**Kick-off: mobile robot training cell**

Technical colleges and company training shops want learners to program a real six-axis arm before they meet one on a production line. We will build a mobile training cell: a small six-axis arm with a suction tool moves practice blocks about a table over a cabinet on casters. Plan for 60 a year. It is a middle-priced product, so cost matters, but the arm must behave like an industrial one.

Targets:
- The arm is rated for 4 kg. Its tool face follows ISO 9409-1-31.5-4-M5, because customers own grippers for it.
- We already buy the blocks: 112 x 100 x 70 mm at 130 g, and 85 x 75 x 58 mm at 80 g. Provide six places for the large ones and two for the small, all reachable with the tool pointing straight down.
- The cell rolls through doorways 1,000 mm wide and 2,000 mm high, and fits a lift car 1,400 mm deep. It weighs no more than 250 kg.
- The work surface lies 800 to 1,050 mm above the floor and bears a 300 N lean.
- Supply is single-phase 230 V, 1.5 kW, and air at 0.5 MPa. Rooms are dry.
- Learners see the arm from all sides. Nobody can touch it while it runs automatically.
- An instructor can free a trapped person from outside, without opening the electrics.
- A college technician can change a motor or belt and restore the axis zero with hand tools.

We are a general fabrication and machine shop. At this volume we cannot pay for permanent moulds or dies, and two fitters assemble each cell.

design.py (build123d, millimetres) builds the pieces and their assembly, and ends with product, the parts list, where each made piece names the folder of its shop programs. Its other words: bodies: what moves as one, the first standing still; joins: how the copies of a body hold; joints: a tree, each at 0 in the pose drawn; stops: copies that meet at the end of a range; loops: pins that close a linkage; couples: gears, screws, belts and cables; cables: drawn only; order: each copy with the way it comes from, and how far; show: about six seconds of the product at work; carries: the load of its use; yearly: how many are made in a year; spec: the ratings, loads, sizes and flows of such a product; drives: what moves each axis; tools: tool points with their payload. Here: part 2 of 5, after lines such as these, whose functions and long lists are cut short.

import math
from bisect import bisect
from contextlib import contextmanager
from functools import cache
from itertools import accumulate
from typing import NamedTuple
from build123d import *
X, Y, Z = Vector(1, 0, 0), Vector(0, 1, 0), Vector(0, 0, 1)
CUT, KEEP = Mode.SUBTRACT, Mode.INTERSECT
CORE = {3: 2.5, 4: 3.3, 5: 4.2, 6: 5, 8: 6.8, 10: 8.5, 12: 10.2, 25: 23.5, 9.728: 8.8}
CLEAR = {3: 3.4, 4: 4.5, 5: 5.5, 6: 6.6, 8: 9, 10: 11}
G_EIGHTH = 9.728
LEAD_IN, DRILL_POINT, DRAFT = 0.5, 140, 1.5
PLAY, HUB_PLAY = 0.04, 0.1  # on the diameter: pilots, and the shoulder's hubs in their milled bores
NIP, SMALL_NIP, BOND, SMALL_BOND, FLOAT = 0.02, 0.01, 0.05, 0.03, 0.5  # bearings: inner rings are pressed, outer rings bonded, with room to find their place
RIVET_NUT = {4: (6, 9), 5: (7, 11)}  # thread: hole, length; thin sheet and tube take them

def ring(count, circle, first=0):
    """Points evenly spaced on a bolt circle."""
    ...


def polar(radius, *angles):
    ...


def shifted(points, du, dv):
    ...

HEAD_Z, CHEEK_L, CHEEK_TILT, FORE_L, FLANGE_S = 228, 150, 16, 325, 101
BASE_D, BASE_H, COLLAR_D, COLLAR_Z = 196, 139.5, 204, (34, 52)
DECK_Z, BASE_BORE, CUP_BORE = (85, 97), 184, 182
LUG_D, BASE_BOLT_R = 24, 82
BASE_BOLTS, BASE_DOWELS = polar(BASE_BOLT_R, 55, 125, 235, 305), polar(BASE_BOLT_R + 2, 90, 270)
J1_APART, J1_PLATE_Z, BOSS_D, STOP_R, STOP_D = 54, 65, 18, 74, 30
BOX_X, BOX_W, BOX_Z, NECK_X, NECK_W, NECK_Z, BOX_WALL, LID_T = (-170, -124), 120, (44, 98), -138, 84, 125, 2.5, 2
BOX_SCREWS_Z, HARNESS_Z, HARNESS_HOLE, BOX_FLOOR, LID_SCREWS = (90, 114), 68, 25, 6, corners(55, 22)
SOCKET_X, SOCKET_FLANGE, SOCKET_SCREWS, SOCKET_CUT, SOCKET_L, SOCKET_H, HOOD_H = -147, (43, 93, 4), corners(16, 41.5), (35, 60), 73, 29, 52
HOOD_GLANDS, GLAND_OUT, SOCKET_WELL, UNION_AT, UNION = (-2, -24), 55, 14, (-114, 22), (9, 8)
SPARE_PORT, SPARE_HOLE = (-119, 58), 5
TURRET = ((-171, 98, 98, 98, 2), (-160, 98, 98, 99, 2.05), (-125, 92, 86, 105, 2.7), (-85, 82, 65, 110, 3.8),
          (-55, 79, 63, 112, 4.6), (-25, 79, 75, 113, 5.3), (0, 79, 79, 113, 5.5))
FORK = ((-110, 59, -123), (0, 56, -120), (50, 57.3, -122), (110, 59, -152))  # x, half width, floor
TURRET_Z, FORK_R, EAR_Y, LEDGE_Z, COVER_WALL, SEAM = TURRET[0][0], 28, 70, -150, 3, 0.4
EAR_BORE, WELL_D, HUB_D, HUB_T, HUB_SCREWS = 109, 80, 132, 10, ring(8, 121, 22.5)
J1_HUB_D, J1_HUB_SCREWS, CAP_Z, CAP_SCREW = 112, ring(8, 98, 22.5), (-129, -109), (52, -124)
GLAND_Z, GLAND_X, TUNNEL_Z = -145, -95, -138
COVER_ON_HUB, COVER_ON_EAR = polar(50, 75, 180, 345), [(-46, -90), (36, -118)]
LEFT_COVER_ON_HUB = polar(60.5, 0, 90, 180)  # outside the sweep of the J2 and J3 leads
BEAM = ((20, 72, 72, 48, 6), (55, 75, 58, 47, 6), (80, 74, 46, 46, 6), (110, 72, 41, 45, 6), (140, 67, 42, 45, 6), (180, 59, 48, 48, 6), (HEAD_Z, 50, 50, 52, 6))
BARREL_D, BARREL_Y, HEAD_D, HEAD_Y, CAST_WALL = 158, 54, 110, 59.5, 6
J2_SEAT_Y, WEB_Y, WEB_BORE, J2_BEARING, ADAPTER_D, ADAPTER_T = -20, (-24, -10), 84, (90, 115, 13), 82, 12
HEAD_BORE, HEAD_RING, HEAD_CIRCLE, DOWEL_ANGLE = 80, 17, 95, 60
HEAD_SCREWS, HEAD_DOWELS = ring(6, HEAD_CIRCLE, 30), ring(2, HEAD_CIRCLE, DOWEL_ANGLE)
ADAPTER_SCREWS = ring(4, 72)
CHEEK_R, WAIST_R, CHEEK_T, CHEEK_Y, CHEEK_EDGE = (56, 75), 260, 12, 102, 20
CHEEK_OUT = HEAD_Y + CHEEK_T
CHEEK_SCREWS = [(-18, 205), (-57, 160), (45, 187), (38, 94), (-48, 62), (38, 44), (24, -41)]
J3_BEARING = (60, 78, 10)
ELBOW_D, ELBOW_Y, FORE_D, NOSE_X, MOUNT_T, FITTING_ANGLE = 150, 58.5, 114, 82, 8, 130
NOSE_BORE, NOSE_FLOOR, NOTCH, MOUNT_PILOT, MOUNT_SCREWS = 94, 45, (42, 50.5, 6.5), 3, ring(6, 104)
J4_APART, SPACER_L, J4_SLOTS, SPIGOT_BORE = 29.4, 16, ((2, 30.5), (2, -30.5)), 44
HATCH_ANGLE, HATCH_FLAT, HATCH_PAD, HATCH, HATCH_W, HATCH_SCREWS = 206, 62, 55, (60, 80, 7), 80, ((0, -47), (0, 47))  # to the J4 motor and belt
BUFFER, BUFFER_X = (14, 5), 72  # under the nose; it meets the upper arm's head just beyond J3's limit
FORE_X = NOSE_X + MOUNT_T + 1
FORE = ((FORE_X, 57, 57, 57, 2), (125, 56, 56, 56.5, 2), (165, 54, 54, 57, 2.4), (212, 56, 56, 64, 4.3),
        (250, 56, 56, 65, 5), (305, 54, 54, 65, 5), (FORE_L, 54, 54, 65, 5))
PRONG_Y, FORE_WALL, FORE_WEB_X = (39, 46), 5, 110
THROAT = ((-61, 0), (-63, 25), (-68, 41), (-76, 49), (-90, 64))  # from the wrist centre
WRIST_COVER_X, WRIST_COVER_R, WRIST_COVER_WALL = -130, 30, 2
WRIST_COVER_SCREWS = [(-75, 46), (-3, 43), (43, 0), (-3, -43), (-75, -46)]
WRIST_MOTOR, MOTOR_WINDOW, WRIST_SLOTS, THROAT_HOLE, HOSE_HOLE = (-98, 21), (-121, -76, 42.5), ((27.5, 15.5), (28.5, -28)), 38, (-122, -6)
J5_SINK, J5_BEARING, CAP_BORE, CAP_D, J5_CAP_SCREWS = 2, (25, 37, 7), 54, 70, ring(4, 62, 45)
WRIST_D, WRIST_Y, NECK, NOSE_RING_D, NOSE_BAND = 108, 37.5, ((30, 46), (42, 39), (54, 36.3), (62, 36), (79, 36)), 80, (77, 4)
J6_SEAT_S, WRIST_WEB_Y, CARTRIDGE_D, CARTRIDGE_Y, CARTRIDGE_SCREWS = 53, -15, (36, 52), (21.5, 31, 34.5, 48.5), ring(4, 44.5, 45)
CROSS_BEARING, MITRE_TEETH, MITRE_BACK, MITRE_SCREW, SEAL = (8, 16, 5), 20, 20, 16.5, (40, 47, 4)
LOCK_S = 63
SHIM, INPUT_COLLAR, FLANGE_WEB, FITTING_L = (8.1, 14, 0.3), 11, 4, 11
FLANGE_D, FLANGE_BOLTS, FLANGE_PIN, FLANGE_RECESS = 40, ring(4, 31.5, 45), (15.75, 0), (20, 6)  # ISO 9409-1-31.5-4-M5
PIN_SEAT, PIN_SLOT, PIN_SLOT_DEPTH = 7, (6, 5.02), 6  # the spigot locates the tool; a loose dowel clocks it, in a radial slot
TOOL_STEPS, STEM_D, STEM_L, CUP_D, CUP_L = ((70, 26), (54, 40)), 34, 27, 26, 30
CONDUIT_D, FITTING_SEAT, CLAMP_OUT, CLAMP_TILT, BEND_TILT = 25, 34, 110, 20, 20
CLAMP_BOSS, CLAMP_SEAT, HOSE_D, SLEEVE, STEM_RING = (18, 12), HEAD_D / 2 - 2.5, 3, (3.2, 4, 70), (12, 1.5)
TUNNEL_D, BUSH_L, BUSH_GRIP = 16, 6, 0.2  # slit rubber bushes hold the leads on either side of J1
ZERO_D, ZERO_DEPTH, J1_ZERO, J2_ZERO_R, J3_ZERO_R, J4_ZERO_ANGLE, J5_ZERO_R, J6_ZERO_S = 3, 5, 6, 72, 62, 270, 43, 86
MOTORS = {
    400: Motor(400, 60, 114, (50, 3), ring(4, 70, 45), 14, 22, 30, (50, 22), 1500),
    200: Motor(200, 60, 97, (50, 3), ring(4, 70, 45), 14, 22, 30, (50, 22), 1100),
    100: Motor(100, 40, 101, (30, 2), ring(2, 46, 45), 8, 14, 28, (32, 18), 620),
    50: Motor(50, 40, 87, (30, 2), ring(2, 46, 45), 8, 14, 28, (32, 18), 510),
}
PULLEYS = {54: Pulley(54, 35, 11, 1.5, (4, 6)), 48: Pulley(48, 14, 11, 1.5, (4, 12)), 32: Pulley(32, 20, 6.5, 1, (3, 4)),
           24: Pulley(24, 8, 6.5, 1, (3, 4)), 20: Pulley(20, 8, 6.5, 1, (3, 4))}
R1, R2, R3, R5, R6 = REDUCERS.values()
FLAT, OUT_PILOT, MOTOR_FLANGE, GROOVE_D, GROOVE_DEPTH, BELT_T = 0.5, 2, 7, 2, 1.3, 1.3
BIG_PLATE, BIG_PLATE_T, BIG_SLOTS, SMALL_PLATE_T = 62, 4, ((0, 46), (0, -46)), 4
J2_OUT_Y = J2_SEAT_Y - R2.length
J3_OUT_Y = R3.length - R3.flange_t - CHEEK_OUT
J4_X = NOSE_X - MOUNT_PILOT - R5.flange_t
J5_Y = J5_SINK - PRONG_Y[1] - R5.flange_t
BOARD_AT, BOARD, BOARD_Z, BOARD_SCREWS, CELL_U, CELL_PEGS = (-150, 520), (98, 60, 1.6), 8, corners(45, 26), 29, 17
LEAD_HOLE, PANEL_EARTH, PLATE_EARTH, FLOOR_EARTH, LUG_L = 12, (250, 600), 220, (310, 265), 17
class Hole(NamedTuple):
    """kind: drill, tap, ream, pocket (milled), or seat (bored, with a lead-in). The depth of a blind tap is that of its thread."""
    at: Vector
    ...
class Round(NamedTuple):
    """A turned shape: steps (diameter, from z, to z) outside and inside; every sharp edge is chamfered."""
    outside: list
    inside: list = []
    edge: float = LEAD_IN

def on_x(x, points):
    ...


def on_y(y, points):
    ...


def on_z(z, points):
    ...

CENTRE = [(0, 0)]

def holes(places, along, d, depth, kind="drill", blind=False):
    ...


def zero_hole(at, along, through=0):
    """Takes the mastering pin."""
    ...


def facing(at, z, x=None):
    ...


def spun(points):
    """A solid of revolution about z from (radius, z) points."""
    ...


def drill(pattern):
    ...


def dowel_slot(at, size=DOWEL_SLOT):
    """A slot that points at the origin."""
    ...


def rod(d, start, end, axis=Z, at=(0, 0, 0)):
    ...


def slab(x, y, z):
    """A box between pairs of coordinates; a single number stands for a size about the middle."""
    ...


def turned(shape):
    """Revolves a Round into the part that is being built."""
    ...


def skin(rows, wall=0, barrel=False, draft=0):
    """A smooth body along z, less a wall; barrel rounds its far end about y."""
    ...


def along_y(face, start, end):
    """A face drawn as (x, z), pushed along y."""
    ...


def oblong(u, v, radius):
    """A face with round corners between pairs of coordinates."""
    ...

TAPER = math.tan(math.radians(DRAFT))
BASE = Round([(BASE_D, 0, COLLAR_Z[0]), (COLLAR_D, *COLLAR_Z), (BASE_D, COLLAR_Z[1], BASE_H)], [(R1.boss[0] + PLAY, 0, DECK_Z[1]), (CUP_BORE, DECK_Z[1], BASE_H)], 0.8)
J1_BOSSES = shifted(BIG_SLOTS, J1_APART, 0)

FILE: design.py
BASE_HOLES = [*holes(on_z(0, BASE_BOLTS), Z, 8, 18, "tap", True), *holes(on_z(0, BASE_DOWELS), Z, 6, 10, "ream", True),
              *holes(on_z(DECK_Z[1], J1_BOSSES), -Z, CLEAR[5], DECK_Z[1] - J1_PLATE_Z - 14), *holes(on_z(J1_PLATE_Z + 14, J1_BOSSES), -Z, 5, 16.5, "tap"),
              *holes(on_z(DECK_Z[1], R1.screws), -Z, 5, DECK_Z[1] - DECK_Z[0], "tap"), *holes(on_z(DECK_Z[1], [(-STOP_R, 0)]), -Z, 12, DECK_Z[1] - DECK_Z[0], "tap"),
              *holes(on_x(-BASE_D / 2, [(0, HARNESS_Z)]), X, HARNESS_HOLE, 12), *holes(on_x(-BASE_D / 2, [(0, BOX_SCREWS_Z[0])]), X, 4, 9, "tap", True),
              *holes(on_x(-BASE_D / 2, [(0, BOX_SCREWS_Z[1])]), X, 4, 8, "tap"), *zero_hole(Vector(0, BASE_D / 2, BASE_H - J1_ZERO), -Y, (BASE_D - CUP_BORE) / 2 + 0.5)]


@cache
def base_room(boss_z=J1_PLATE_Z):
    """The cast room under the deck, between six lugs and the motor's two bosses."""
    deep = DECK_Z[0]
    with BuildPart() as room:
        add(spun([(0, -5), (BASE_BORE / 2 + 5 * TAPER, -5), (BASE_BORE / 2 - deep * TAPER, deep), (0, deep)]))
        fillet(room.edges().group_by(Axis.Z)[-1], 3)
        for x, y in BASE_BOLTS + BASE_DOWELS:
            with BuildSketch(Plane.XY.offset(-5)):
                with Locations(Pos(x, y) * Rot(0, 0, math.degrees(math.atan2(y, x))) * Pos(10, 0)):
                    SlotCenterToCenter(20, LUG_D - 6)
            extrude(amount=deep + 6, taper=-DRAFT, mode=CUT)
        add([Pos(x, y) * spun([(0, boss_z), (BOSS_D / 2 - 2, boss_z), (BOSS_D / 2 - 2 + (deep + 1 - boss_z) * TAPER, deep + 1), (0, deep + 1)]) for x, y in J1_BOSSES], mode=CUT)
    return room.part


def make_base():
    with BuildPart() as base:
        turned(BASE)
        add(base_room(), mode=CUT)
        drill(BASE_HOLES)
    return base.part


LID_Z = sum(BOX_Z) / 2


def make_connector_box():
    wall = BOX_WALL
    with BuildPart() as room:
        add(slab((BOX_X[0], BOX_X[1] - wall), BOX_W - 2 * wall, (BOX_Z[0] + BOX_FLOOR, BOX_Z[1] - wall)))
        add(slab((NECK_X + wall, -80), NECK_W - 2 * wall, (BOX_Z[0] + BOX_FLOOR, NECK_Z - wall)))
        add(rod(COLLAR_D + 2 * wall + 1, 0, BASE_H), mode=CUT)
        add([rod(9, BOX_X[0], BOX_X[0] + 12, X, at) for at in on_x(0, shifted(LID_SCREWS, 0, LID_Z))], mode=CUT)
        add(slab((-108, -100), 12, (BOX_SCREWS_Z[0] - 6, NECK_Z)), mode=CUT)
    with BuildPart() as box:
        add(slab(BOX_X, BOX_W, BOX_Z))
        add(slab((NECK_X, -80), NECK_W, (BOX_Z[0], NECK_Z)))
        fillet(box.edges().filter_by(Axis.Z).filter_by(lambda e: BOX_X[0] < e.center().X < -100 and (abs(e.center().Y) > NECK_W / 2 or e.center().Z > BOX_Z[1])), 2)
        add([rod(BASE_D, 0, BASE_H), rod(COLLAR_D + 1, 0, COLLAR_Z[1] + 0.5), room.part], mode=CUT)
        drill(holes(on_x(-110, [(0, HARNESS_Z)]), X, HARNESS_HOLE, 20) + holes(on_x(-110, [(0, z) for z in BOX_SCREWS_Z]), X, CLEAR[4], 20))
        drill(holes(on_x(NECK_X, [(0, BOX_SCREWS_Z[1])]), X, 8, wall) + holes(on_y(-NECK_W / 2, [SPARE_PORT]), Y, SPARE_HOLE, wall))
        drill(holes(on_z(BOX_Z[0], shifted(SOCKET_SCREWS, SOCKET_X, 0)), Z, 5, BOX_FLOOR) + holes(on_z(BOX_Z[0], [UNION_AT]), Z, UNION[0], BOX_FLOOR))
        add(Pos(SOCKET_X, 0) * slab(*SOCKET_CUT, (BOX_Z[0], BOX_Z[0] + BOX_FLOOR)), mode=CUT)
        drill(holes(on_x(BOX_X[0], shifted(LID_SCREWS, 0, LID_Z)), X, 2.3, 10))
    return box.part


def make_box_lid():
    with BuildPart() as lid:
        with BuildSketch():
            RectangleRounded(BOX_W, BOX_Z[1] - BOX_Z[0], 2)
            with Locations(LID_SCREWS):
                Circle(3.2 / 2, mode=CUT)
        extrude(amount=LID_T)
    return lid.part


def make_brake_board():
    with BuildPart() as board:
        with BuildSketch():
            Rectangle(*BOARD[:2])
            with Locations(*BOARD_SCREWS, (CELL_U, -CELL_PEGS / 2), (CELL_U, CELL_PEGS / 2)):
                Circle(3.2 / 2, mode=CUT)
        extrude(amount=BOARD[2])
    return board.part


def fork_gap():
    return Solid.make_loft([Plane.YZ.offset(x) * oblong((-w, w), (floor, 200), FORK_R).outer_wire() for x, w, floor in FORK], ruled=True)


J1_HUB_Z = TURRET_Z + HUB_T
TURRET_HOLES = [*holes(on_z(TURRET_Z, CENTRE), Z, J1_HUB_D + 2, HUB_T, "pocket"), *holes(on_z(J1_HUB_Z, CENTRE), Z, WELL_D, 50, "seat"),
                *holes(on_z(J1_HUB_Z, J1_HUB_SCREWS), Z, 5, 11, "tap", True), *holes(on_z(TURRET_Z, [(STOP_R, 0)]), Z, 10, 18, "tap", True),
                *(h for s in (-1, 1) for h in (*holes(on_y(s * EAR_Y, CENTRE), Y * -s, EAR_BORE, 15, "seat"), *holes(on_y(s * EAR_Y, HUB_SCREWS), Y * -s, 5, 15, "tap"),
                                               *holes(on_y(s * EAR_Y, COVER_ON_EAR), Y * -s, 4, 9.5, "tap", True),
                                               *holes(on_y(s * EAR_Y, [(0, CAP_SCREW[1])]), Y * -s, 7.5, EAR_Y - CAP_SCREW[0], "pocket"),
                                               *holes(on_y(s * CAP_SCREW[0], [(0, CAP_SCREW[1])]), Y * -s, 4, CAP_SCREW[0] - WELL_D / 2 + 0.5, "tap"))),
                *holes(on_y(EAR_Y, [(0, TUNNEL_Z)]), -Y, TUNNEL_D, 36),
                *holes(on_x(-100, [(0, GLAND_Z)]), X, FITTING_SEAT, 100 + GLAND_X, "pocket"), *holes(on_x(GLAND_X, [(0, GLAND_Z)]), X, CORE[25], 62),
                *holes(on_x(GLAND_X, [(0, GLAND_Z)]), X, 25, 14, "tap")]
TURRET_ZERO = zero_hole(Vector(0, TURRET[1][3], TURRET_Z + J1_ZERO), -Y) + zero_hole(Vector(0, EAR_Y, -J2_ZERO_R), -Y, 15)


def make_turret():
    with BuildPart() as turret:
        add(skin(TURRET, barrel=True))
        add(fork_gap(), mode=CUT)
        add([slab(300, (s * EAR_Y, s * 150), (LEDGE_Z, 100)) for s in (-1, 1)], mode=CUT)
        drill(TURRET_HOLES + TURRET_ZERO)
    return turret.part


def cover_posts(points, foot, seat, screw, side, within):
    """Screw posts of a cover on the side -1 or 1: from its skin down to foot, with the heads sunk to seat."""
    head = {3: 6.2, 4: 7.8}[screw]
    for at in on_y(0, points):
        post = rod(head + 1.6, side * foot, side * (seat - 2), Y, at).fuse(rod(head + 4, side * (seat - 2), side * 130, Y, at))
        add(post & within)
    drill(holes(on_y(side * foot, points), Y * side, CLEAR[screw], 60))
    drill(holes(on_y(side * seat, points), Y * side, head, 40))


SHOULDER_SEAT, CHEEK_SEAT, WRIST_SEAT = 92, CHEEK_OUT + 22, 56
HUB_POSTS = {-1: (COVER_ON_HUB, 30), 1: (LEFT_COVER_ON_HUB, 20)}  # by side: places, and the screws' length


def make_shoulder_cover(side):
    with BuildPart() as cover:
        add(skin(TURRET, barrel=True))
        add(slab(300, (side * EAR_Y, side * 150), (LEDGE_Z + SEAM, 100)), mode=KEEP)
        add(skin(TURRET, COVER_WALL, True), mode=CUT)
        within = skin(TURRET, COVER_WALL / 2, True)
        points, length = HUB_POSTS[side]
        cover_posts(points, EAR_Y + HUB_T, EAR_Y + HUB_T + length - 8, 4, side, within)
        cover_posts(COVER_ON_EAR, EAR_Y, SHOULDER_SEAT, 4, side, within)
    return cover.part


def make_right_shoulder_cover():
    return make_shoulder_cover(-1)


def make_left_shoulder_cover():
    return make_shoulder_cover(1)


J1_HUB = Round([(J1_HUB_D, 0, HUB_T), (WELL_D - PLAY, HUB_T, HUB_T + 4)], [(R1.out + PLAY, 0, OUT_PILOT), (R1.hollow, OUT_PILOT, HUB_T + 4)])
J1_HUB_HOLES = [*holes(on_z(HUB_T, J1_HUB_SCREWS), -Z, CLEAR[5], HUB_T), *holes(on_z(HUB_T + 4, R1.out_screws), -Z, CLEAR[6], HUB_T + 2)]


def make_j1_hub():
    with BuildPart() as hub:
        turned(J1_HUB)
        drill(J1_HUB_HOLES)
    return hub.part


def make_turret_cap():
    """The tips of two screws from the ears hold it; without them it lifts, and comes out under the upper arm."""
    foot, top = CAP_Z
    with BuildPart() as cap:
        add(rod(WELL_D - 0.6, foot, top))
        fillet(cap.edges().group_by(Axis.Z)[-1], 5)
        add(spun([(0, foot), (WELL_D / 2 - 3, foot), (WELL_D / 2 - 3, top - 6), (WELL_D / 2 - 6, top - 3), (0, top - 3)]), mode=CUT)
        drill(holes(on_y(-WELL_D / 2, [(0, CAP_SCREW[1])]), Y, CLEAR[4], WELL_D))
    return cap.part


def cable_tube(reducer):
    """Hangs by its collar in the reducer's output, and keeps the cables off the hollow shaft."""
    end = -reducer.length - reducer.shaft_l - 0.2
    return Round([(reducer.hollow - 1, end, -2), (reducer.hollow + 4 - 0.1, -2, 0)], [(reducer.hollow - (5 if reducer is R1 else 3), end, 0)], 0.3)


def make_j1_cable_tube():
    with BuildPart() as tube:
        turned(cable_tube(R1))
    return tube.part


def make_wrist_cable_tube():
    with BuildPart() as tube:
        turned(cable_tube(R5))
    return tube.part


# ================================================================ arm: shoulder and upper arm
HUB_IN = EAR_Y + J2_OUT_Y + OUT_PILOT
DRIVE_HUB = Round([(EAR_BORE - HUB_PLAY, -HUB_IN, 0), (HUB_D, 0, HUB_T)], [(R2.out + PLAY, -HUB_IN, OUT_PILOT - HUB_IN), (24, OUT_PILOT - HUB_IN, HUB_T)])
DRIVE_HUB_HOLES = [*holes(on_z(HUB_T, HUB_SCREWS), -Z, CLEAR[5], HUB_T), *holes(on_z(HUB_T, R2.out_screws), -Z, CLEAR[8], HUB_T + HUB_IN - OUT_PILOT),
                   *holes(on_z(HUB_T, COVER_ON_HUB), -Z, 4, 10, "tap", True)]


def make_j2_drive_hub():
    with BuildPart() as hub:
        turned(DRIVE_HUB)
        drill(DRIVE_HUB_HOLES)
    return hub.part


JOURNAL_Z = BARREL_Y - EAR_Y
BEARING_HUB = Round([(J2_BEARING[0] + NIP, JOURNAL_Z - J2_BEARING[2], JOURNAL_Z), (J2_BEARING[0] + 6, JOURNAL_Z, -8), (EAR_BORE - HUB_PLAY, -8, 0), (HUB_D, 0, HUB_T)],
                    [(ADAPTER_D, JOURNAL_Z - J2_BEARING[2], HUB_T)])
BEARING_HUB_HOLES = holes(on_z(HUB_T, HUB_SCREWS), -Z, CLEAR[5], HUB_T) + holes(on_z(HUB_T, [(u, -v) for u, v in LEFT_COVER_ON_HUB]), -Z, 4, HUB_T, "tap")


def make_j2_bearing_hub():
    with BuildPart() as hub:
        turned(BEARING_HUB)
        drill(BEARING_HUB_HOLES)
    return hub.part


O_RING = (57, 1.5)
O_RING_FLOOR = -R2.boss[1] - 0.8 * O_RING[1]
ADAPTER = Round([(ADAPTER_D, -ADAPTER_T, 0)], [(MOTORS[400].pilot[0] + PLAY, -ADAPTER_T, O_RING_FLOOR), (R2.boss[0] + PLAY, O_RING_FLOOR, 0)])
ADAPTER_HOLES = holes(on_z(0, ADAPTER_SCREWS), -Z, CLEAR[4], ADAPTER_T) + holes(on_z(0, MOTORS[400].screws), -Z, 4, ADAPTER_T, "tap")


def make_motor_adapter():
    with BuildPart() as adapter:
        turned(ADAPTER)
        drill(ADAPTER_HOLES)
    return adapter.part


HEAD = Pos(0, 0, HEAD_Z)


def at_head(points):
    """Points of the cheek plates, as they lie on the upper arm."""
    return [((p := (HEAD * Rot(0, CHEEK_TILT, 0) * Pos(u, 0, v)).position).X, p.Z) for u, v in points]


BEARING_FLOOR, BEARING_CORE, BARREL_BORE = BARREL_Y - J2_BEARING[2], J2_BEARING[1] - 6, BARREL_D - 2 * CAST_WALL - 2
UPPER_ARM_HOLES = [*holes(on_y(WEB_Y[0], CENTRE), Y, R2.flange + PLAY, J2_SEAT_Y - WEB_Y[0], "seat"), *holes(on_y(J2_SEAT_Y, R2.screws), Y, 5, WEB_Y[1] - J2_SEAT_Y, "tap"),
                   *holes(on_y(J2_SEAT_Y, CENTRE), Y, WEB_BORE, WEB_Y[1] - J2_SEAT_Y, "pocket"),
                   *holes(on_y(BARREL_Y, CENTRE), -Y, J2_BEARING[1] + BOND, J2_BEARING[2] + FLOAT, "seat"),
                   *(h for s in (-1, 1) for h in (*holes(on_y(s * HEAD_Y, at_head(HEAD_SCREWS)), Y * -s, 5, 11, "tap", True),
                                                  *holes(on_y(s * HEAD_Y, at_head(HEAD_DOWELS)), Y * -s, 6, 10, "ream", True))),
                   *holes(on_x(-CLAMP_SEAT - 3.5, [(0, HEAD_Z)]), X, CLAMP_BOSS[0] - 2, 3.5, "pocket"), *holes(on_x(-CLAMP_SEAT, [(0, HEAD_Z)]), X, 8, CLAMP_BOSS[1], "tap")]
UPPER_ARM_ZERO = zero_hole(Vector(0, BARREL_Y, -J2_ZERO_R), -Y)  # with the beam upright


@cache
def upper_arm_outside():
    with BuildPart() as outside:
        add(skin(BEAM, draft=DRAFT))
        add([rod(BARREL_D, -BARREL_Y, BARREL_Y, Y), HEAD * rod(HEAD_D, -HEAD_Y, HEAD_Y, Y)])
    return outside.part


@cache
def upper_arm_room(out=5):
    """What the core leaves; it runs out through the barrel and the head on both sides."""
    with BuildPart() as room:
        add(skin(BEAM, CAST_WALL, draft=DRAFT))
        add([rod(BARREL_D - 2, -BARREL_Y, WEB_Y[1], Y), rod(BARREL_D - 2, BEARING_FLOOR - 5, BARREL_Y, Y)], mode=CUT)
        add([rod(BARREL_BORE, -BARREL_Y - out, WEB_Y[0], Y), rod(WEB_BORE - 6, *WEB_Y, Y), rod(BARREL_BORE, WEB_Y[1], BEARING_FLOOR - 5, Y), rod(BEARING_CORE, 0, BARREL_Y + out, Y)])
        add([HEAD * rod(HEAD_D - 2 * CAST_WALL, HEAD_RING - HEAD_Y, HEAD_Y - HEAD_RING, Y), HEAD * rod(HEAD_BORE, -HEAD_Y - out, HEAD_Y + out, Y)])
        add(HEAD * rod(CLAMP_BOSS[0], -HEAD_D / 2, CLAMP_BOSS[1] - CLAMP_SEAT, X), mode=CUT)
    return room.part


def make_upper_arm():
    with BuildPart() as arm:
        add(upper_arm_outside())
        add(upper_arm_room(), mode=CUT)
        drill(UPPER_ARM_HOLES + UPPER_ARM_ZERO)
    return arm.part


def cheek_outline(inset=0):
    """Round the head and the elbow: straight behind, waisted in front."""
    a, b = Vector(0, 0), Vector(0, CHEEK_L)
    ra, rb, waist = CHEEK_R[0] - inset, CHEEK_R[1] - inset, WAIST_R + inset
    v = ((ra + waist) ** 2 - (rb + waist) ** 2 + CHEEK_L ** 2) / (2 * CHEEK_L)
    centre = Vector(math.sqrt((ra + waist) ** 2 - v * v), v)
    p, q = a + (centre - a).normalized() * ra, b + (centre - b).normalized() * rb
    back = Vector(-math.sqrt(1 - ((rb - ra) / CHEEK_L) ** 2), (ra - rb) / CHEEK_L)
    return Face(Wire([Edge.make_three_point_arc(a + back * ra, (0, -ra), p), Edge.make_three_point_arc(p, centre + ((p + q) / 2 - centre).normalized() * waist, q),
                      Edge.make_three_point_arc(q, (0, CHEEK_L + rb), b + back * rb), Edge.make_line(b + back * rb, a + back * ra)]))


J3_MOTOR_SLOTS = [(v, u) for u, v in BIG_SLOTS]


def cheek_holes(side):
    """All are cut from the -y face of either plate."""
    top, elbow = -CHEEK_OUT if side < 0 else HEAD_Y, [(0, CHEEK_L)]
    shared = [*holes(on_y(top, HEAD_SCREWS), Y, CLEAR[5], CHEEK_T), *holes(on_y(top, HEAD_DOWELS[:1]), Y, 6, CHEEK_T, "ream"),
              *holes(on_y(top, CHEEK_SCREWS), Y, 4, CHEEK_T, "tap"), *holes(on_y(top, CENTRE), Y, HEAD_BORE, CHEEK_T, "pocket")]
    if side < 0:
        return shared + holes(on_y(top, elbow), Y, R3.body + PLAY, CHEEK_T, "seat") + holes(on_y(top, shifted(R3.screws, 0, CHEEK_L) + J3_MOTOR_SLOTS), Y, 5, CHEEK_T, "tap")
    return [*shared, *holes(on_y(top, elbow), Y, J3_BEARING[1] + BOND, SPIGOT_END + FLOAT - top, "seat"), *holes(on_y(top, elbow), Y, J3_BEARING[1] - 5, CHEEK_T, "pocket"),
            *zero_hole(Vector(0, top, CHEEK_L - J3_ZERO_R), Y, CHEEK_T)]


def make_cheek_plate(side):
    with BuildPart() as plate:
        add(along_y(cheek_outline(), side * HEAD_Y, side * CHEEK_OUT))
        drill(cheek_holes(side))
        add(along_y(dowel_slot(HEAD_DOWELS[1]), side * HEAD_Y, side * CHEEK_OUT), mode=CUT)
    return plate.part


def make_right_cheek_plate():
    return make_cheek_plate(-1)


def make_left_cheek_plate():
    return make_cheek_plate(1)


def cheek_dome(side, wall):
    dome = along_y(cheek_outline(wall), side * CHEEK_OUT, side * (CHEEK_Y - wall))
    return dome.fillet(CHEEK_EDGE - wall, dome.edges().group_by(Axis.Y)[-1 if side > 0 else 0])


def make_cheek_cover(side):
    with BuildPart() as cover:
        add(cheek_dome(side, 0))
        add(cheek_dome(side, COVER_WALL), mode=CUT)
        cover_posts(CHEEK_SCREWS, CHEEK_OUT, CHEEK_SEAT, 4, side, cheek_dome(side, COVER_WALL / 2))
    return cover.part


def make_right_cheek_cover():
    return make_cheek_cover(-1)


def make_left_cheek_cover():
    return make_cheek_cover(1)


def motor_plate_holes(motor, t):
    return holes(on_z(t, motor.screws), -Z, 4, t, "tap") + holes(on_z(t, CENTRE), -Z, motor.pilot[0] + 0.3, t, "pocket")


def make_motor_plate(motor, t, outline, slots, screw):
    """The slots lie along x, toward the driven pulley, and set the belt's tension."""
    with BuildPart() as plate:
        with BuildSketch() as face:
            Polygon(*outline, align=None)
            fillet(face.vertices(), 4 if motor.frame < 60 else 4.9)
            with Locations(*slots):
                SlotCenterToCenter(2, CLEAR[screw], mode=CUT)
        extrude(amount=t)
        drill(motor_plate_holes(motor, t))
    return plate.part


def make_large_motor_plate():
    half, ear = BIG_PLATE / 2, BIG_SLOTS[0][1] + 6.5
    side = [(half, -half + 3), (half, half - 3), (10, 36), (8, ear), (-8, ear), (-10, 36)]
    return make_motor_plate(MOTORS[400], BIG_PLATE_T, side + [(-u, -v) for u, v in side], BIG_SLOTS, 5)


def make_j4_motor_plate():
    return make_motor_plate(MOTORS[100], SMALL_PLATE_T, [(-20, -20), (-11.5, -20), (-1.5, -35.2), (9, -35.2), (22, -22), (22, 22), (9, 35.2), (-1.5, 35.2), (-11.5, 20), (-20, 20)], J4_SLOTS, 4)


def make_wrist_motor_plate():
    return make_motor_plate(MOTORS[50], SMALL_PLATE_T, [(-21.5, -21.5), (20, -21.5), (22, -34.5), (36, -34.5), (35, 20.5), (-21.5, 20.5)], WRIST_SLOTS, 4)


def pulley_blank(p):
    top = 1 + p.flange_t
    return Round([(p.bore + 2.5, 0, 1), (round(p.outside + 3.7), 1, top), (p.outside, top, top + p.width)], [(p.bore + SMALL_BOND, 0, top + p.width)], 0.2)


def pulley_grooves(p):
    """The centres of the grooves' round floors, and of their mouths."""
    return [ring(p.teeth, circle, 180 / p.teeth) for circle in (p.outside - 2 * GROOVE_DEPTH + GROOVE_D, p.outside)]


def pulley_holes(p):
    return holes(on_x(p.outside / 2, [(0, p.middle)]), -X, p.set_screw[0], (p.outside - p.bore) / 2 + 1, "tap")


def make_pulley(teeth):
    p = PULLEYS[teeth]
    with BuildPart() as pulley:
        turned(pulley_blank(p))
        with BuildSketch(Plane.XY.offset(1 + p.flange_t)):
            with PolarLocations((p.outside + GROOVE_D) / 2 - GROOVE_DEPTH + 0.5, p.teeth, 180 / p.teeth):
                SlotCenterToCenter(1, GROOVE_D)
        extrude(amount=p.width, mode=CUT)
        drill(pulley_holes(p))
    return pulley.part


# ================================================================ arm: elbow and forearm
FITTING_WAY = Vector(math.cos(math.radians(FITTING_ANGLE)), 0, math.sin(math.radians(FITTING_ANGLE)))
FITTING_R, SPIGOT_Y = ELBOW_D / 2 - 2.5, HEAD_Y + 0.5
J3_JOURNAL = J3_BEARING[0] + NIP
SPIGOT_END, ELBOW_WEB_Y, NOSE_CORE = SPIGOT_Y + J3_BEARING[2], J3_OUT_Y + 8, NOSE_BORE - 6
HATCH_WAY = Vector(math.cos(math.radians(HATCH_ANGLE)), 0, math.sin(math.radians(HATCH_ANGLE)))
ON_HATCH = facing((0, 0, 0), HATCH_WAY, Y.cross(HATCH_WAY))
ELBOW_HOLES = [*holes([HATCH_WAY * HATCH_FLAT + Y * y for _, y in HATCH_SCREWS], -HATCH_WAY, 4, HATCH_FLAT - HATCH_PAD, "tap"),
               *holes(on_y(-ELBOW_Y, CENTRE), Y, R3.body + 3, ELBOW_Y + J3_OUT_Y - OUT_PILOT, "pocket"),
               *holes(on_y(J3_OUT_Y - OUT_PILOT, CENTRE), Y, R3.out + PLAY, OUT_PILOT, "seat"), *holes(on_y(J3_OUT_Y, R3.out_screws), Y, CLEAR[6], 8),
               *holes(on_x(NOSE_X, CENTRE), -X, NOSE_BORE, NOSE_X - NOSE_FLOOR, "seat"), *holes(on_x(NOSE_X, MOUNT_SCREWS), -X, 4, 10, "tap", True),
               Hole(FITTING_WAY * (FITTING_R + 4), -FITTING_WAY, FITTING_SEAT, 4, "pocket"), Hole(FITTING_WAY * FITTING_R, -FITTING_WAY, 25, 13, "tap")]
ELBOW_JIG = [Hole(Vector(BUFFER_X, 0, -FORE_D / 2), Z, 4, FORE_D / 2 - NOTCH[1] + 0.5, "tap"),
             *zero_hole(Vector(0, ELBOW_Y, -J3_ZERO_R), -Y, CAST_WALL + 0.5)]  # with the forearm square to the cheeks


def motor_notch():
    return oblong((-NOTCH[0] / 2, NOTCH[0] / 2), (-NOTCH[1], 0), NOTCH[2])


def hatch_window(inset=0):
    return oblong((inset - HATCH[0] / 2, HATCH[0] / 2 - inset), (inset - HATCH[1] / 2, HATCH[1] / 2 - inset), HATCH[2] - inset)


@cache
def elbow_room(out=5):
    with BuildPart() as room:
        add(rod(ELBOW_D - 2 * CAST_WALL, CAST_WALL - ELBOW_Y, ELBOW_Y - CAST_WALL, Y))
        fillet(room.edges().filter_by(GeomType.CIRCLE), 4)
        add([rod(R3.body + 15, -ELBOW_Y, ELBOW_WEB_Y, Y), rod(38, FITTING_R - 11, ELBOW_D / 2, FITTING_WAY)], mode=CUT)
        add(ON_HATCH * (slab(ELBOW_D, ELBOW_D, (HATCH_PAD, ELBOW_D)) - Solid.extrude(hatch_window(2), Z * ELBOW_D)), mode=CUT)  # the hatch's frame
        add([rod(NOSE_CORE, NOSE_FLOOR + 2, NOSE_X + out, X), rod(SPIGOT_BORE, 0, SPIGOT_END + out, Y)])
    return room.part

def make_elbow():
    with BuildPart() as elbow:
        add([rod(ELBOW_D, -ELBOW_Y, ELBOW_Y, Y), rod(FORE_D, 0, NOSE_X, X), rod(J3_BEARING[0] + 5, 0, SPIGOT_Y, Y)])
        add(facing((0, 0, 0), Y) * spun([(0, 0), (J3_JOURNAL / 2, 0), (J3_JOURNAL / 2, SPIGOT_END - LEAD_IN), (J3_JOURNAL / 2 - LEAD_IN, SPIGOT_END), (0, SPIGOT_END)]))
        add(elbow_room(), mode=CUT)
        drill(ELBOW_HOLES + ELBOW_JIG)
        extrude(Plane.YZ.offset(NOSE_FLOOR) * motor_notch(), NOSE_X - NOSE_FLOOR, dir=X, mode=CUT)  # lets the J4 motor in
        add(ON_HATCH * slab(ELBOW_D, ELBOW_D, (HATCH_FLAT, ELBOW_D)), mode=CUT)
        extrude(ON_HATCH * Pos(0, 0, HATCH_FLAT) * hatch_window(), HATCH_FLAT - HATCH_PAD + 1, dir=-HATCH_WAY, mode=CUT)
    return elbow.part


HATCH_HEADS = HATCH_FLAT + 6


def make_elbow_cover():
    """Completes the barrel over the hatch; z points away from J3."""
    with BuildPart() as cover:
        add(rod(ELBOW_D, -ELBOW_Y, ELBOW_Y, Y))
        add(slab(HATCH_W, ELBOW_D, (HATCH_FLAT, ELBOW_D)), mode=KEEP)
        add(rod(ELBOW_D - 2 * COVER_WALL, -ELBOW_Y, ELBOW_Y, Y) & Solid.extrude(hatch_window(), Z * ELBOW_D), mode=CUT)
        drill(holes(on_z(HATCH_FLAT, HATCH_SCREWS), Z, CLEAR[4], 20) + holes(on_z(HATCH_HEADS, HATCH_SCREWS), Z, 7.8, 20))
    return cover.part


J4_POSTS = [(v, u - J4_APART) for u, v in J4_SLOTS]
MOUNT = Round([(NOSE_BORE - PLAY, -MOUNT_PILOT, 0), (FORE_D, 0, MOUNT_T)], [(R5.body + PLAY, -MOUNT_PILOT, MOUNT_T)])
MOUNT_HOLES = [*holes(on_z(MOUNT_T, MOUNT_SCREWS), -Z, CLEAR[4], MOUNT_T), *holes(on_z(MOUNT_T, MOUNT_SCREWS), -Z, 7.5, 4.5, "pocket"),
               *holes(on_z(MOUNT_T, R5.screws), -Z, 3, MOUNT_T + MOUNT_PILOT, "tap"), *holes(on_z(MOUNT_T, J4_POSTS), -Z, 4, MOUNT_T + MOUNT_PILOT, "tap")]
J4_ZERO_WAY = Vector(polar(1, J4_ZERO_ANGLE)[0])
MOUNT_ZERO = zero_hole(J4_ZERO_WAY * FORE_D / 2 + Z * MOUNT_T / 2, -J4_ZERO_WAY)


def make_j4_mount():
    with BuildPart() as mount:
        turned(MOUNT)
        drill(MOUNT_HOLES + MOUNT_ZERO)
    return mount.part


SPACER = Round([(7, 0, SPACER_L)], [(4.2, 0, SPACER_L)], 0.2)


def make_spacer():
    with BuildPart() as spacer:
        turned(SPACER)
    return spacer.part


def fore_skin(wall=0):
    """About the wrist centre, like all of the forearm's pieces."""
    return Pos(-FORE_L, 0, 0) * Rot(0, 90, 0) * skin(FORE, wall, True)


def wrist_cover_outline(inset=0):
    return oblong((WRIST_COVER_X + inset, 90), (inset - 58, 58 - inset), WRIST_COVER_R - inset)


def throat(back=0, half=PRONG_Y[0]):
    """The gap between the prongs, which opens upward and downward."""
    line = [(x - back, z) for x, z in THROAT]
    side = Edge.make_spline([*((x, -z) for x, z in line[:0:-1]), *line])
    end, top = line[-1]
    face = Face(Wire([side, *Wire.make_polygon([(end, top), (80, top), (80, -top), (end, -top)], close=False).edges()]))
    flare = [(half, 0), (half + 70 * TAPER / 1.4, 70), (-half - 70 * TAPER / 1.4, 70), (-half, 0), (-half - 70 * TAPER / 1.4, -70), (half + 70 * TAPER / 1.4, -70)]
    return along_y(face, -70, 70) & Solid.extrude(Face(Wire.make_polygon(on_x(-150, flare))), X * 300)


def motor_window(inset=0):
    return oblong((MOTOR_WINDOW[0] + inset, MOTOR_WINDOW[1] - inset), (inset - MOTOR_WINDOW[2], MOTOR_WINDOW[2] - inset), 4.5)


def wrist_slots(side):
    """The right prong's motor lies above the axis, the left prong's below."""
    return [(WRIST_MOTOR[0] + u, -side * (WRIST_MOTOR[1] + v)) for u, v in WRIST_SLOTS]


@cache
def forearm_room():
    with BuildPart() as room:
        add(fore_skin(FORE_WALL))
        add(slab((FORE_WEB_X - FORE_L, -60), 200, 200), mode=KEEP)
        add([slab((WRIST_COVER_X - FORE_WALL - 1, 0), (s * PRONG_Y[0], s * 80), 200) for s in (-1, 1)], mode=CUT)
        add(throat(FORE_WALL, 60), mode=CUT)
        add([rod(9, s * 32, s * 45, Y, at) for s in (-1, 1) for at in on_y(0, wrist_slots(s))], mode=CUT)
        add(rod(THROAT_HOLE, -80, -55, X))  # way in for the driver
    return room.part


J4_OUT = J4_X + R5.length - FORE_L
PRONG_T = PRONG_Y[1] - PRONG_Y[0]
FOREARM_HOLES = [*holes(on_x(FORE_X - FORE_L, CENTRE), X, R5.body + 3, J4_X + R5.length - OUT_PILOT - FORE_X, "pocket"),
                 *holes(on_x(J4_OUT - OUT_PILOT, CENTRE), X, R5.out + PLAY, OUT_PILOT, "seat"),
                 *holes(on_x(J4_OUT, R5.out_screws), X, CLEAR[4], 8), *holes(on_x(J4_OUT, CENTRE), X, R5.hollow, 8),
                 *holes(on_y(-PRONG_Y[1], CENTRE), Y, R5.flange + 1, J5_SINK, "pocket"), *holes(on_y(J5_SINK - PRONG_Y[1], CENTRE), Y, R5.body + PLAY, PRONG_T - J5_SINK, "seat"),
                 *holes(on_y(J5_SINK - PRONG_Y[1], R5.screws), Y, 3, PRONG_T - J5_SINK, "tap"), *holes(on_y(-PRONG_Y[1], [HOSE_HOLE]), Y, 11, PRONG_T, "pocket"),
                 *holes(on_y(PRONG_Y[1], CENTRE), -Y, CAP_BORE, PRONG_T, "seat"), *holes(on_y(PRONG_Y[1], J5_CAP_SCREWS), -Y, 3, PRONG_T, "tap"),
                 *(h for s in (-1, 1) for h in (*holes(on_y(s * PRONG_Y[1], WRIST_COVER_SCREWS[1:4]), Y * -s, 3, PRONG_T, "tap"),
                                                *holes(on_y(s * PRONG_Y[1], WRIST_COVER_SCREWS[::4]), Y * -s, 3, 7, "tap", True),
                                                *holes(on_y(s * PRONG_Y[1], wrist_slots(s)), Y * -s, 4, 9, "tap", True)))]
_outward = Vector(0, J4_ZERO_WAY.X, J4_ZERO_WAY.Y)
FOREARM_ZERO = zero_hole(_outward * (FORE_D / 2 + 0.2) + X * (FORE_X + 5 - FORE_L), -_outward) + zero_hole(*on_y(PRONG_Y[1], polar(J5_ZERO_R, 135)), -Y, PRONG_T)


def make_forearm():
    with BuildPart() as forearm:
        add(fore_skin())
        add([along_y(wrist_cover_outline(), s * PRONG_Y[1], s * 80) for s in (-1, 1)], mode=CUT)
        add(throat(), mode=CUT)
        add(forearm_room(), mode=CUT)
        add([along_y(motor_window(), s * 36, s * 80) for s in (-1, 1)], mode=CUT)
        drill(FOREARM_HOLES + FOREARM_ZERO)
    return forearm.part


def make_wrist_cover():
    wall = WRIST_COVER_WALL
    with BuildPart() as cover:
        add(fore_skin())
        add(along_y(wrist_cover_outline(SEAM), PRONG_Y[1], 80), mode=KEEP)
        add(fore_skin(wall) & along_y(wrist_cover_outline(SEAM + wall), 40, 80), mode=CUT)
        cover_posts(WRIST_COVER_SCREWS, PRONG_Y[1], WRIST_SEAT, 3, 1, fore_skin(wall / 2))
    return cover.part


# ================================================================ arm: wrist and tool
J5_OUT_Y, NECK_S, NECK_CORE = J5_Y + R5.length, NECK[-1][0], 44
WRIST_HOLES = [*holes(on_y(-WRIST_Y, CENTRE), Y, R5.body + 3, WRIST_Y + J5_OUT_Y - OUT_PILOT, "pocket"), *holes(on_y(J5_OUT_Y - OUT_PILOT, CENTRE), Y, R5.out + PLAY, OUT_PILOT, "seat"),
               *holes(on_y(J5_OUT_Y, R5.out_screws), Y, CLEAR[4], WRIST_WEB_Y - J5_OUT_Y), *holes(on_y(J5_OUT_Y, CENTRE), Y, R5.hollow, WRIST_WEB_Y - J5_OUT_Y),
               *holes(on_y(WRIST_Y, CENTRE), -Y, CARTRIDGE_D[1] + 1, WRIST_Y - CARTRIDGE_Y[1], "pocket"), *holes(on_y(CARTRIDGE_Y[1], CENTRE), -Y, CARTRIDGE_D[0], 8, "seat"),
               *holes(on_y(CARTRIDGE_Y[1], CARTRIDGE_SCREWS), -Y, 3, 8, "tap"),
               *holes(on_z(-NECK_S, CENTRE), Z, R6.flange + PLAY, NECK_S - J6_SEAT_S, "seat"), *holes(on_z(-J6_SEAT_S, R6.screws), Z, 4, 7.5, "tap", True),
               *holes(on_x(NECK[-1][1], [(0, -LOCK_S)]), -X, 4, 4.5, "tap")]
WRIST_ZERO = zero_hole(*on_y(WRIST_Y, polar(J5_ZERO_R, 45)), -Y)  # with the flange in line with the forearm


def wrist_neck(stock=0):
    line = [(r, 0, -s) for s, r in NECK]
    flare = Edge.make_spline(line[:-1], [(-0.7, 0, -0.7), (0, 0, -1)])
    rest = Wire.make_polygon([line[-2], (NECK[-1][1], 0, -NECK_S - stock), (0, 0, -NECK_S - stock), (0, 0, -NECK[0][0]), line[0]], close=False)
    return Solid.revolve(Face(Wire([flare, *rest.edges()])), 360, Axis.Z)


@cache
def wrist_room(out=5):
    with BuildPart() as room:
        add(rod(WRIST_D - 2 * CAST_WALL, WRIST_WEB_Y, CARTRIDGE_Y[1] - 7, Y))
        add(slab(200, 200, (-40, 100)), mode=KEEP)
        fillet(room.edges().filter_by(GeomType.CIRCLE), 3)
        add([rod(NECK_CORE, -38, -NECK_S - out), rod(CARTRIDGE_D[0] - 6, 0, WRIST_Y + out, Y)])
    return room.part


def make_wrist():
    with BuildPart() as wrist:
        add([rod(WRIST_D, -50, 50, Y), wrist_neck()])
        add(slab(200, 2 * WRIST_Y, 200), mode=KEEP)
        add(wrist_room(), mode=CUT)
        drill(WRIST_HOLES + WRIST_ZERO)
    return wrist.part


_start, _flange, _heads, _end = CARTRIDGE_Y
CARTRIDGE = Round([(CARTRIDGE_D[0] - PLAY, _start, _flange), (CARTRIDGE_D[1], _flange, _heads), (J5_BEARING[0] + 3, _heads, PRONG_Y[0]), (J5_BEARING[0] + SMALL_NIP, PRONG_Y[0], _end)],
                  [(CROSS_BEARING[1] + SMALL_BOND, _start, _start + CROSS_BEARING[2]), (13.5, _start + CROSS_BEARING[2], _end - CROSS_BEARING[2]), (CROSS_BEARING[1] + SMALL_BOND, _end - CROSS_BEARING[2], _end)], 0.3)
CARTRIDGE_HOLES = holes(on_z(_heads, CARTRIDGE_SCREWS), -Z, CLEAR[3], _heads - _flange)


def make_gear_cartridge():
    with BuildPart() as cartridge:
        turned(CARTRIDGE)
        drill(CARTRIDGE_HOLES)
    return cartridge.part


CROSS_END = _end + 1 + PULLEYS[20].flange_t + PULLEYS[20].width
SHIM_BACK = MITRE_BACK + SHIM[2]
CROSS_SHAFT = Round([(CROSS_BEARING[0], 10, SHIM_BACK), (10.5, SHIM_BACK, _start), (CROSS_BEARING[0] + SMALL_NIP / 2, _start, CROSS_END)], [], 0.3)
CROSS_FLATS = ((10, MITRE_BACK - 1), (_end + 2, CROSS_END))


def make_cross_shaft():
    with BuildPart() as shaft:
        turned(CROSS_SHAFT)
        add([slab((CROSS_BEARING[0] / 2 - FLAT, 6), 10, span) for span in CROSS_FLATS], mode=CUT)
    return shaft.part


BEARING_CAP = Round([(CAP_BORE - PLAY, -PRONG_T, 0), (CAP_D, 0, 3)], [(J5_BEARING[1] + SMALL_BOND, -PRONG_T, FLOAT), (J5_BEARING[1] - 4, FLOAT, 3)], 0.4)
BEARING_CAP_HOLES = holes(on_z(3, J5_CAP_SCREWS), -Z, CLEAR[3], 3)


def make_j5_bearing_cap():
    with BuildPart() as cap:
        turned(BEARING_CAP)
        drill(BEARING_CAP_HOLES)
    return cap.part


RING_S, RING_END, RING_HEADS = J6_SEAT_S + R6.flange_t, FLANGE_S - 1, J6_SEAT_S + 29
NOSE_RING = Round([(R6.flange, RING_S, NECK_S + 0.3), (NOSE_BAND[0], NECK_S + 0.3, NECK_S + NOSE_BAND[1]), (NOSE_RING_D, NECK_S + NOSE_BAND[1], RING_END)],
                  [(R6.body + 0.2, RING_S, NECK_S), (SEAL[1] - 3, NECK_S, RING_END - SEAL[2]), (SEAL[1], RING_END - SEAL[2], RING_END)], 0.8)
NOSE_RING_HOLES = holes(on_z(RING_END, R6.screws), -Z, CLEAR[4], RING_END - RING_S) + holes(on_z(RING_END, R6.screws), -Z, 7.5, RING_END - RING_HEADS, "pocket")
NOSE_RING_ZERO = zero_hole(Vector(-NOSE_RING_D / 2, 0, J6_ZERO_S), X, (NOSE_RING_D - SEAL[1]) / 2 + 2)


def make_nose_ring():
    with BuildPart() as nose:
        turned(NOSE_RING)
        drill(NOSE_RING_HOLES + NOSE_RING_ZERO)
    return nose.part


FLANGE_L = FLANGE_S - J6_SEAT_S - R6.length
FLANGE_BACK, WEB_BACK = -FLANGE_L - OUT_PILOT + 0.2, -FLANGE_RECESS[1] - FLANGE_WEB
TOOL_FLANGE = Round([(16 - PLAY, FLANGE_BACK, -FLANGE_L), (FLANGE_D, -FLANGE_L, 0)], [], 0.4)
TOOL_FLANGE_HOLES = [*holes(on_z(0, FLANGE_BOLTS), -Z, 5, 9, "tap", True), *holes(on_z(0, [FLANGE_PIN]), -Z, 5, PIN_SEAT, "ream", True),
                     *holes(on_z(0, R6.out_screws), -Z, CLEAR[3], FLANGE_L), *holes(on_z(0, R6.out_screws), -Z, 6, FLANGE_L - 10, "pocket"),
                     Hole(Vector(), -Z, *FLANGE_RECESS, "seat"), Hole(Z * FLANGE_BACK, Z, 12, WEB_BACK - FLANGE_BACK, "pocket"),
                     Hole(Z * WEB_BACK, Z, 5, FLANGE_WEB, "tap")]  # the vacuum fitting stays in the flange when the tool comes off
FLANGE_ZERO = zero_hole(Vector(FLANGE_D / 2, 0, J6_ZERO_S - FLANGE_S), -X)  # with the pin hole to the rear


def make_tool_flange():
    with BuildPart() as plate:
        turned(TOOL_FLANGE)
        drill(TOOL_FLANGE_HOLES + FLANGE_ZERO)
    return plate.part


ADAPTER_END, TOOL_HEADS, TOOL_SPIGOT, STEM_THREAD = TOOL_STEPS[1][1], 28, 5.8, 12
TOOL_ADAPTER = Round([(FLANGE_RECESS[0] - PLAY, -TOOL_SPIGOT, 0), (TOOL_STEPS[0][0], 0, TOOL_STEPS[0][1]), (TOOL_STEPS[1][0], TOOL_STEPS[0][1], ADAPTER_END)], [], 0.8)
STEM_RING_SEAT, RING_POCKET = 0.8 * STEM_RING[1], STEM_RING[0] + 2 * STEM_RING[1] + 0.4
TOOL_ADAPTER_HOLES = [*holes(on_z(ADAPTER_END, CENTRE), -Z, RING_POCKET, STEM_RING_SEAT, "pocket"),
                      *holes(on_z(ADAPTER_END, FLANGE_BOLTS), -Z, CLEAR[5], ADAPTER_END), *holes(on_z(ADAPTER_END, FLANGE_BOLTS), -Z, 9, ADAPTER_END - TOOL_HEADS, "pocket"),
                      *holes(on_z(ADAPTER_END, CENTRE), -Z, 12, STEM_THREAD + 2, "tap", True),
                      *holes(on_z(-TOOL_SPIGOT, CENTRE), Z, CORE[5], 30), *holes(on_z(-TOOL_SPIGOT, CENTRE), Z, RING_POCKET, STEM_RING_SEAT + TOOL_SPIGOT - FLANGE_RECESS[1], "pocket")]


def make_tool_adapter():
    with BuildPart() as adapter:
        turned(TOOL_ADAPTER)
        drill(TOOL_ADAPTER_HOLES)
        extrude(dowel_slot(FLANGE_PIN, PIN_SLOT), PIN_SLOT_DEPTH, mode=CUT)
    return adapter.part


STEM_RELIEF = (9.4, 3)
STEM = Round([(12, -STEM_THREAD, -STEM_RELIEF[1]), (STEM_RELIEF[0], -STEM_RELIEF[1], 0), (STEM_D, 0, STEM_L)], [(4, -STEM_THREAD, STEM_L)], 0.8)
STEM_HOLES = holes(on_z(STEM_L, CENTRE), -Z, G_EIGHTH, 9, "tap", True)  # G1/8
STEM_GRIP = holes(on_x(-STEM_D / 2, [(0, STEM_L / 3)]), X, 4, 4, blind=True)  # for a pin spanner, DIN 1810 B


def make_tool_stem():
    with BuildPart() as stem:
        turned(STEM)
        drill(STEM_HOLES + STEM_GRIP)
    return stem.part


# ================================================================ bought parts, modelled simply
CAP_HEAD = {3: (5.5, 2.5), 4: (7, 3), 5: (8.5, 4), 6: (10, 5), 8: (13, 6), 10: (16, 8)}
BUTTON_HEAD = {4: (7.6, 2.2, 2.5), 5: (9.5, 2.75, 3), 6: (10.5, 3.3, 4)}


def key_socket(across, top, depth):
    with BuildSketch(Plane.XY.offset(top)) as socket:
        RegularPolygon(across / 2, 6, major_radius=False)
    extrude(socket.sketch, -depth, mode=CUT)


def make_screw(d, length):
    head, key = CAP_HEAD[d]
    with BuildPart() as screw:
        add(spun([(0, -length), (0.38 * d, -length), (d / 2, 0.12 * d - length), (d / 2, 0), (head / 2, 0), (head / 2, 0.9 * d), (0.45 * head, d), (0, d)]))
        key_socket(key, d, 0.55 * d)
    return screw.part


def make_button_screw(d, length):
    head, high, key = BUTTON_HEAD[d]
    with BuildPart() as screw:
        add(spun([(0, -length), (0.38 * d, -length), (d / 2, 0.12 * d - length), (d / 2, 0), (head / 2, 0), (head / 2, 0.15 * high), (0.43 * head, 0.5 * high), (0.25 * head, high), (0, high)]))
        key_socket(key, high, 0.6 * high)
    return screw.part


def make_set_screw(d, length):
    with BuildPart() as screw:
        add(spun([(0, -length), (0.38 * d, -length), (d / 2, 0.12 * d - length), (d / 2, 0), (0, 0)]))
        key_socket(d / 2, 0, 1.5)
    return screw.part


def make_tapping_screw():
    with BuildPart() as screw:
        add(spun([(0, -9.5), (0.3, -9.5), (1.45, -7.2), (1.45, 0), (2.75, 0), (2.75, 1.4), (1.8, 2.4), (0, 2.4)]))
    return screw.part


def make_dowel(d, length):
    with BuildPart() as pin:
        turned(Round([(d, 0, length)], [], 0.1 * d))
    return pin.part


def make_ring(bore, outside, width):
    with BuildPart() as part:
        turned(Round([(outside, 0, width)], [(bore, 0, width)], min(0.3, (outside - bore) / 8)))
    return part.part


def make_inner_ring(bore, outside, width):
    return make_ring(bore, bore + 0.32 * (outside - bore), width)


def make_outer_ring(bore, outside, width):
    return make_ring(bore + 0.32 * (outside - bore) + 0.1, outside, width)


def make_o_ring(bore, cord):
    with BuildPart() as o_ring:
        Torus((bore + cord) / 2, cord / 2)
    return o_ring.part


def make_flange_seal():
    """Drawn free: the tool flange stretches its lip."""
    return make_ring(SEAL[0] - 1, *SEAL[1:])


def make_sealing_cap():
    with BuildPart() as cap:
        turned(Round([(20, 0, 2)], [], 0.2))
    return cap.part


def make_lock_nut(d):
    with BuildPart() as nut:
        with BuildSketch():
            RegularPolygon(d / 2 + 2.5, 6, major_radius=False)
            Circle(d / 2, mode=CUT)
        extrude(amount=5)
    return nut.part


def make_rivet_nut(d):
    """As set, flush with the sheet's face at z = 0."""
    hole, length = RIVET_NUT[d]
    with BuildPart() as nut:
        turned(Round([(hole, -length, 0)], [(d, -length, 0)], 0.1))
    return nut.part


def make_insert():
    with BuildPart() as insert:
        turned(Round([(5, -BOX_FLOOR, 0)], [(4, -BOX_FLOOR, 0)], 0.1))
    return insert.part


def make_stud():
    with BuildPart() as stud:
        add(spun([(0, 0), (2.5, 0), (2.5, 15.4), (1.9, 16), (0, 16)]))
    return stud.part


def make_earth_lug():
    with BuildPart() as lug:
        add([rod(10, 0, 1), slab((0, 9), 5, (0, 1)), rod(4.8, 7, LUG_L, X, Z * 2.5)])
        drill([Hole(Vector(), Z, 5.3, 1)])
    return lug.part


def make_nut():
    with BuildPart() as nut:
        with BuildSketch():
            RegularPolygon(4, 6, major_radius=False)
            Circle(5 / 2, mode=CUT)
        extrude(amount=4.7)
    return nut.part


def reducer_rooms(r):
    """Radius of the flexspline, height of its floor, and radius of the crossed-roller track."""
    return max(0.36 * r.body, r.hollow / 2 + 9), 0.55 * r.length, (r.out + r.body) / 4


def make_circular_spline(r):
    """With the crossed-roller bearing's outer ring and the input side's cover."""
    cup, floor, track = reducer_rooms(r)
    boss, high = r.boss
    top, bore = r.length - OUT_PILOT - 1, r.shaft / 2 + 0.05
    with BuildPart() as housing:
        add(spun([(bore, -high), *([(boss / 2, -high), (boss / 2, 0)] if high else []), (r.flange / 2, 0), (r.flange / 2, r.flange_t), (r.body / 2, r.flange_t),
                  (r.body / 2, top - LEAD_IN), (r.body / 2 - LEAD_IN, top), (track, top), (track, top - 2), (r.out / 2 + 0.05, top - 2), (r.out / 2 + 0.05, top - 3.5),
                  (track + 0.05, top - 3.5), (track + 0.05, floor + 0.5), (cup + 0.05, floor + 0.5), (cup + 0.05, 2), (bore, 2)]))
        drill(holes(on_z(0, r.screws), Z, CLEAR[r.screw], r.flange_t))
        if r is R2:
            drill(holes(on_z(0, ADAPTER_SCREWS), Z, 4, 9))
    return housing.part


def make_reducer_seal(r):
    """Drawn free: the output flange stretches its lip."""
    outside, top = 2 * reducer_rooms(r)[2], r.length - OUT_PILOT - 1
    with BuildPart() as seal:
        turned(Round([(outside, top - 2, top)], [(r.out - 0.14 * (outside - r.out), top - 2, top)], 0.2))
    return seal.part


def out_thread(r):
    return min(2 * r.out_screw + 1.5, 0.45 * r.length - 2)


def make_flexspline(r):
    """The thin cup, with the output flange and the bearing's inner ring."""
    cup, floor, track = reducer_rooms(r)
    bore = (SLEEVE[1] + PLAY if r is R6 else r.hollow or 16) / 2
    recess = max(bore + 2, 8) if r.hollow else bore + 2
    top = r.length - OUT_PILOT - 4.55
    with BuildPart() as output:
        add(spun([(cup, 3), (cup, floor + 0.55), (track, floor + 0.55), (track, top), (r.out / 2, top), (r.out / 2, r.length - LEAD_IN), (r.out / 2 - LEAD_IN, r.length),
                  (recess, r.length), (recess, r.length - 2), (bore, r.length - 2), (bore, floor), (cup - 1, floor), (cup - 1, 3)]))
        drill(holes(on_z(r.length, r.out_screws), -Z, r.out_screw, out_thread(r)))
    return output.part


def make_wave_generator(r):
    cup, floor, _ = reducer_rooms(r)
    cam, shaft, high = cup - 1.05, r.shaft / 2, 2.05 + 0.22 * r.length
    with BuildPart() as generator:
        add(spun([(0, -r.shaft_l), (shaft - 0.3, -r.shaft_l), (shaft, 0.3 - r.shaft_l), (shaft, 2.05), (cam - 2, 2.05), (cam - 2, 3.5), (cam, 3.5), (cam, high), (shaft, high), (shaft, floor - 0.05), (0, floor - 0.05)]))
        if r is R2:  # bored for the motor's shaft, with its flat
            motor = MOTORS[400]
            seat = motor.shaft_l - ADAPTER_T
            add(rod(motor.shaft, -r.shaft_l, seat) - slab((motor.shaft / 2 - FLAT, 9), 20, 60), mode=CUT)
            add([rod(CLEAR[5], 0, floor), rod(12, seat + 3, floor)], mode=CUT)
        else:
            add(slab((shaft - FLAT, shaft + 1), 20, (-r.shaft_l, -r.shaft_l + min(r.shaft_l - 2, 13))), mode=CUT)
        if r is R6:  # the mitre gear's shoulder
            add(rod(INPUT_COLLAR, SHIM_BACK - J6_SEAT_S, -r.boss[1] - 0.2))
        if r.hollow:
            add(rod(r.hollow, -r.shaft_l, floor), mode=CUT)
    return generator.part


def motor_section(m, relieved):
    with BuildSketch() as section:
        Rectangle(m.frame, m.frame)
        chamfer(section.vertices(), 5 if m.frame == 60 else 3)
        with Locations(m.screws):
            Circle(CLEAR[4] / 2, mode=CUT)
            if relieved:
                Circle(4.2, mode=CUT)
        if relieved:
            with Locations([(1.25 * u, 1.25 * v) for u, v in m.screws]):
                Circle(0.16 * m.frame, mode=CUT)
    return section.faces().sort_by(SortBy.AREA)[-1]


def motor_joints(m):
    """Where the brake begins and where the encoder begins."""
    return m.brake_l + m.encoder[1] - m.length, m.encoder[1] - m.length


def make_stator(m):
    brake, _ = motor_joints(m)
    with BuildPart() as stator:
        extrude(motor_section(m, False), MOTOR_FLANGE, dir=-Z)
        extrude(Pos(0, 0, brake) * motor_section(m, True), -brake - MOTOR_FLANGE, dir=Z)
        add(rod(m.pilot[0], 0, m.pilot[1]))
        add([rod(m.shaft + 0.1, brake, m.pilot[1]), rod(m.frame / 2 + 0.6, brake + 5, -MOTOR_FLANGE - 2)], mode=CUT)
    return stator.part


def make_brake(m):
    brake, encoder = motor_joints(m)
    with BuildPart() as housing:
        extrude(Pos(0, 0, encoder) * motor_section(m, True), m.brake_l, dir=Z)
        add([rod(m.shaft + 1, encoder, brake), rod(0.75 * m.frame, brake - 8, brake - 3)], mode=CUT)
    return housing.part


def socket_z(m):
    return m.encoder[1] / 2 - m.length


def make_encoder(m):
    """Its flying lead, for power, brake and encoder, leaves from the block at -x."""
    _, encoder = motor_joints(m)
    with BuildPart() as cap:
        add(rod(m.encoder[0], -m.length, encoder))
        chamfer(cap.edges().group_by(Axis.Z)[0], 1.5)
        add(slab((-m.frame / 2, 0), 14, (socket_z(m) - 5, socket_z(m) + 5)))
        add(rod(m.encoder[0] - 6, 3 - m.length, encoder), mode=CUT)
    return cap.part
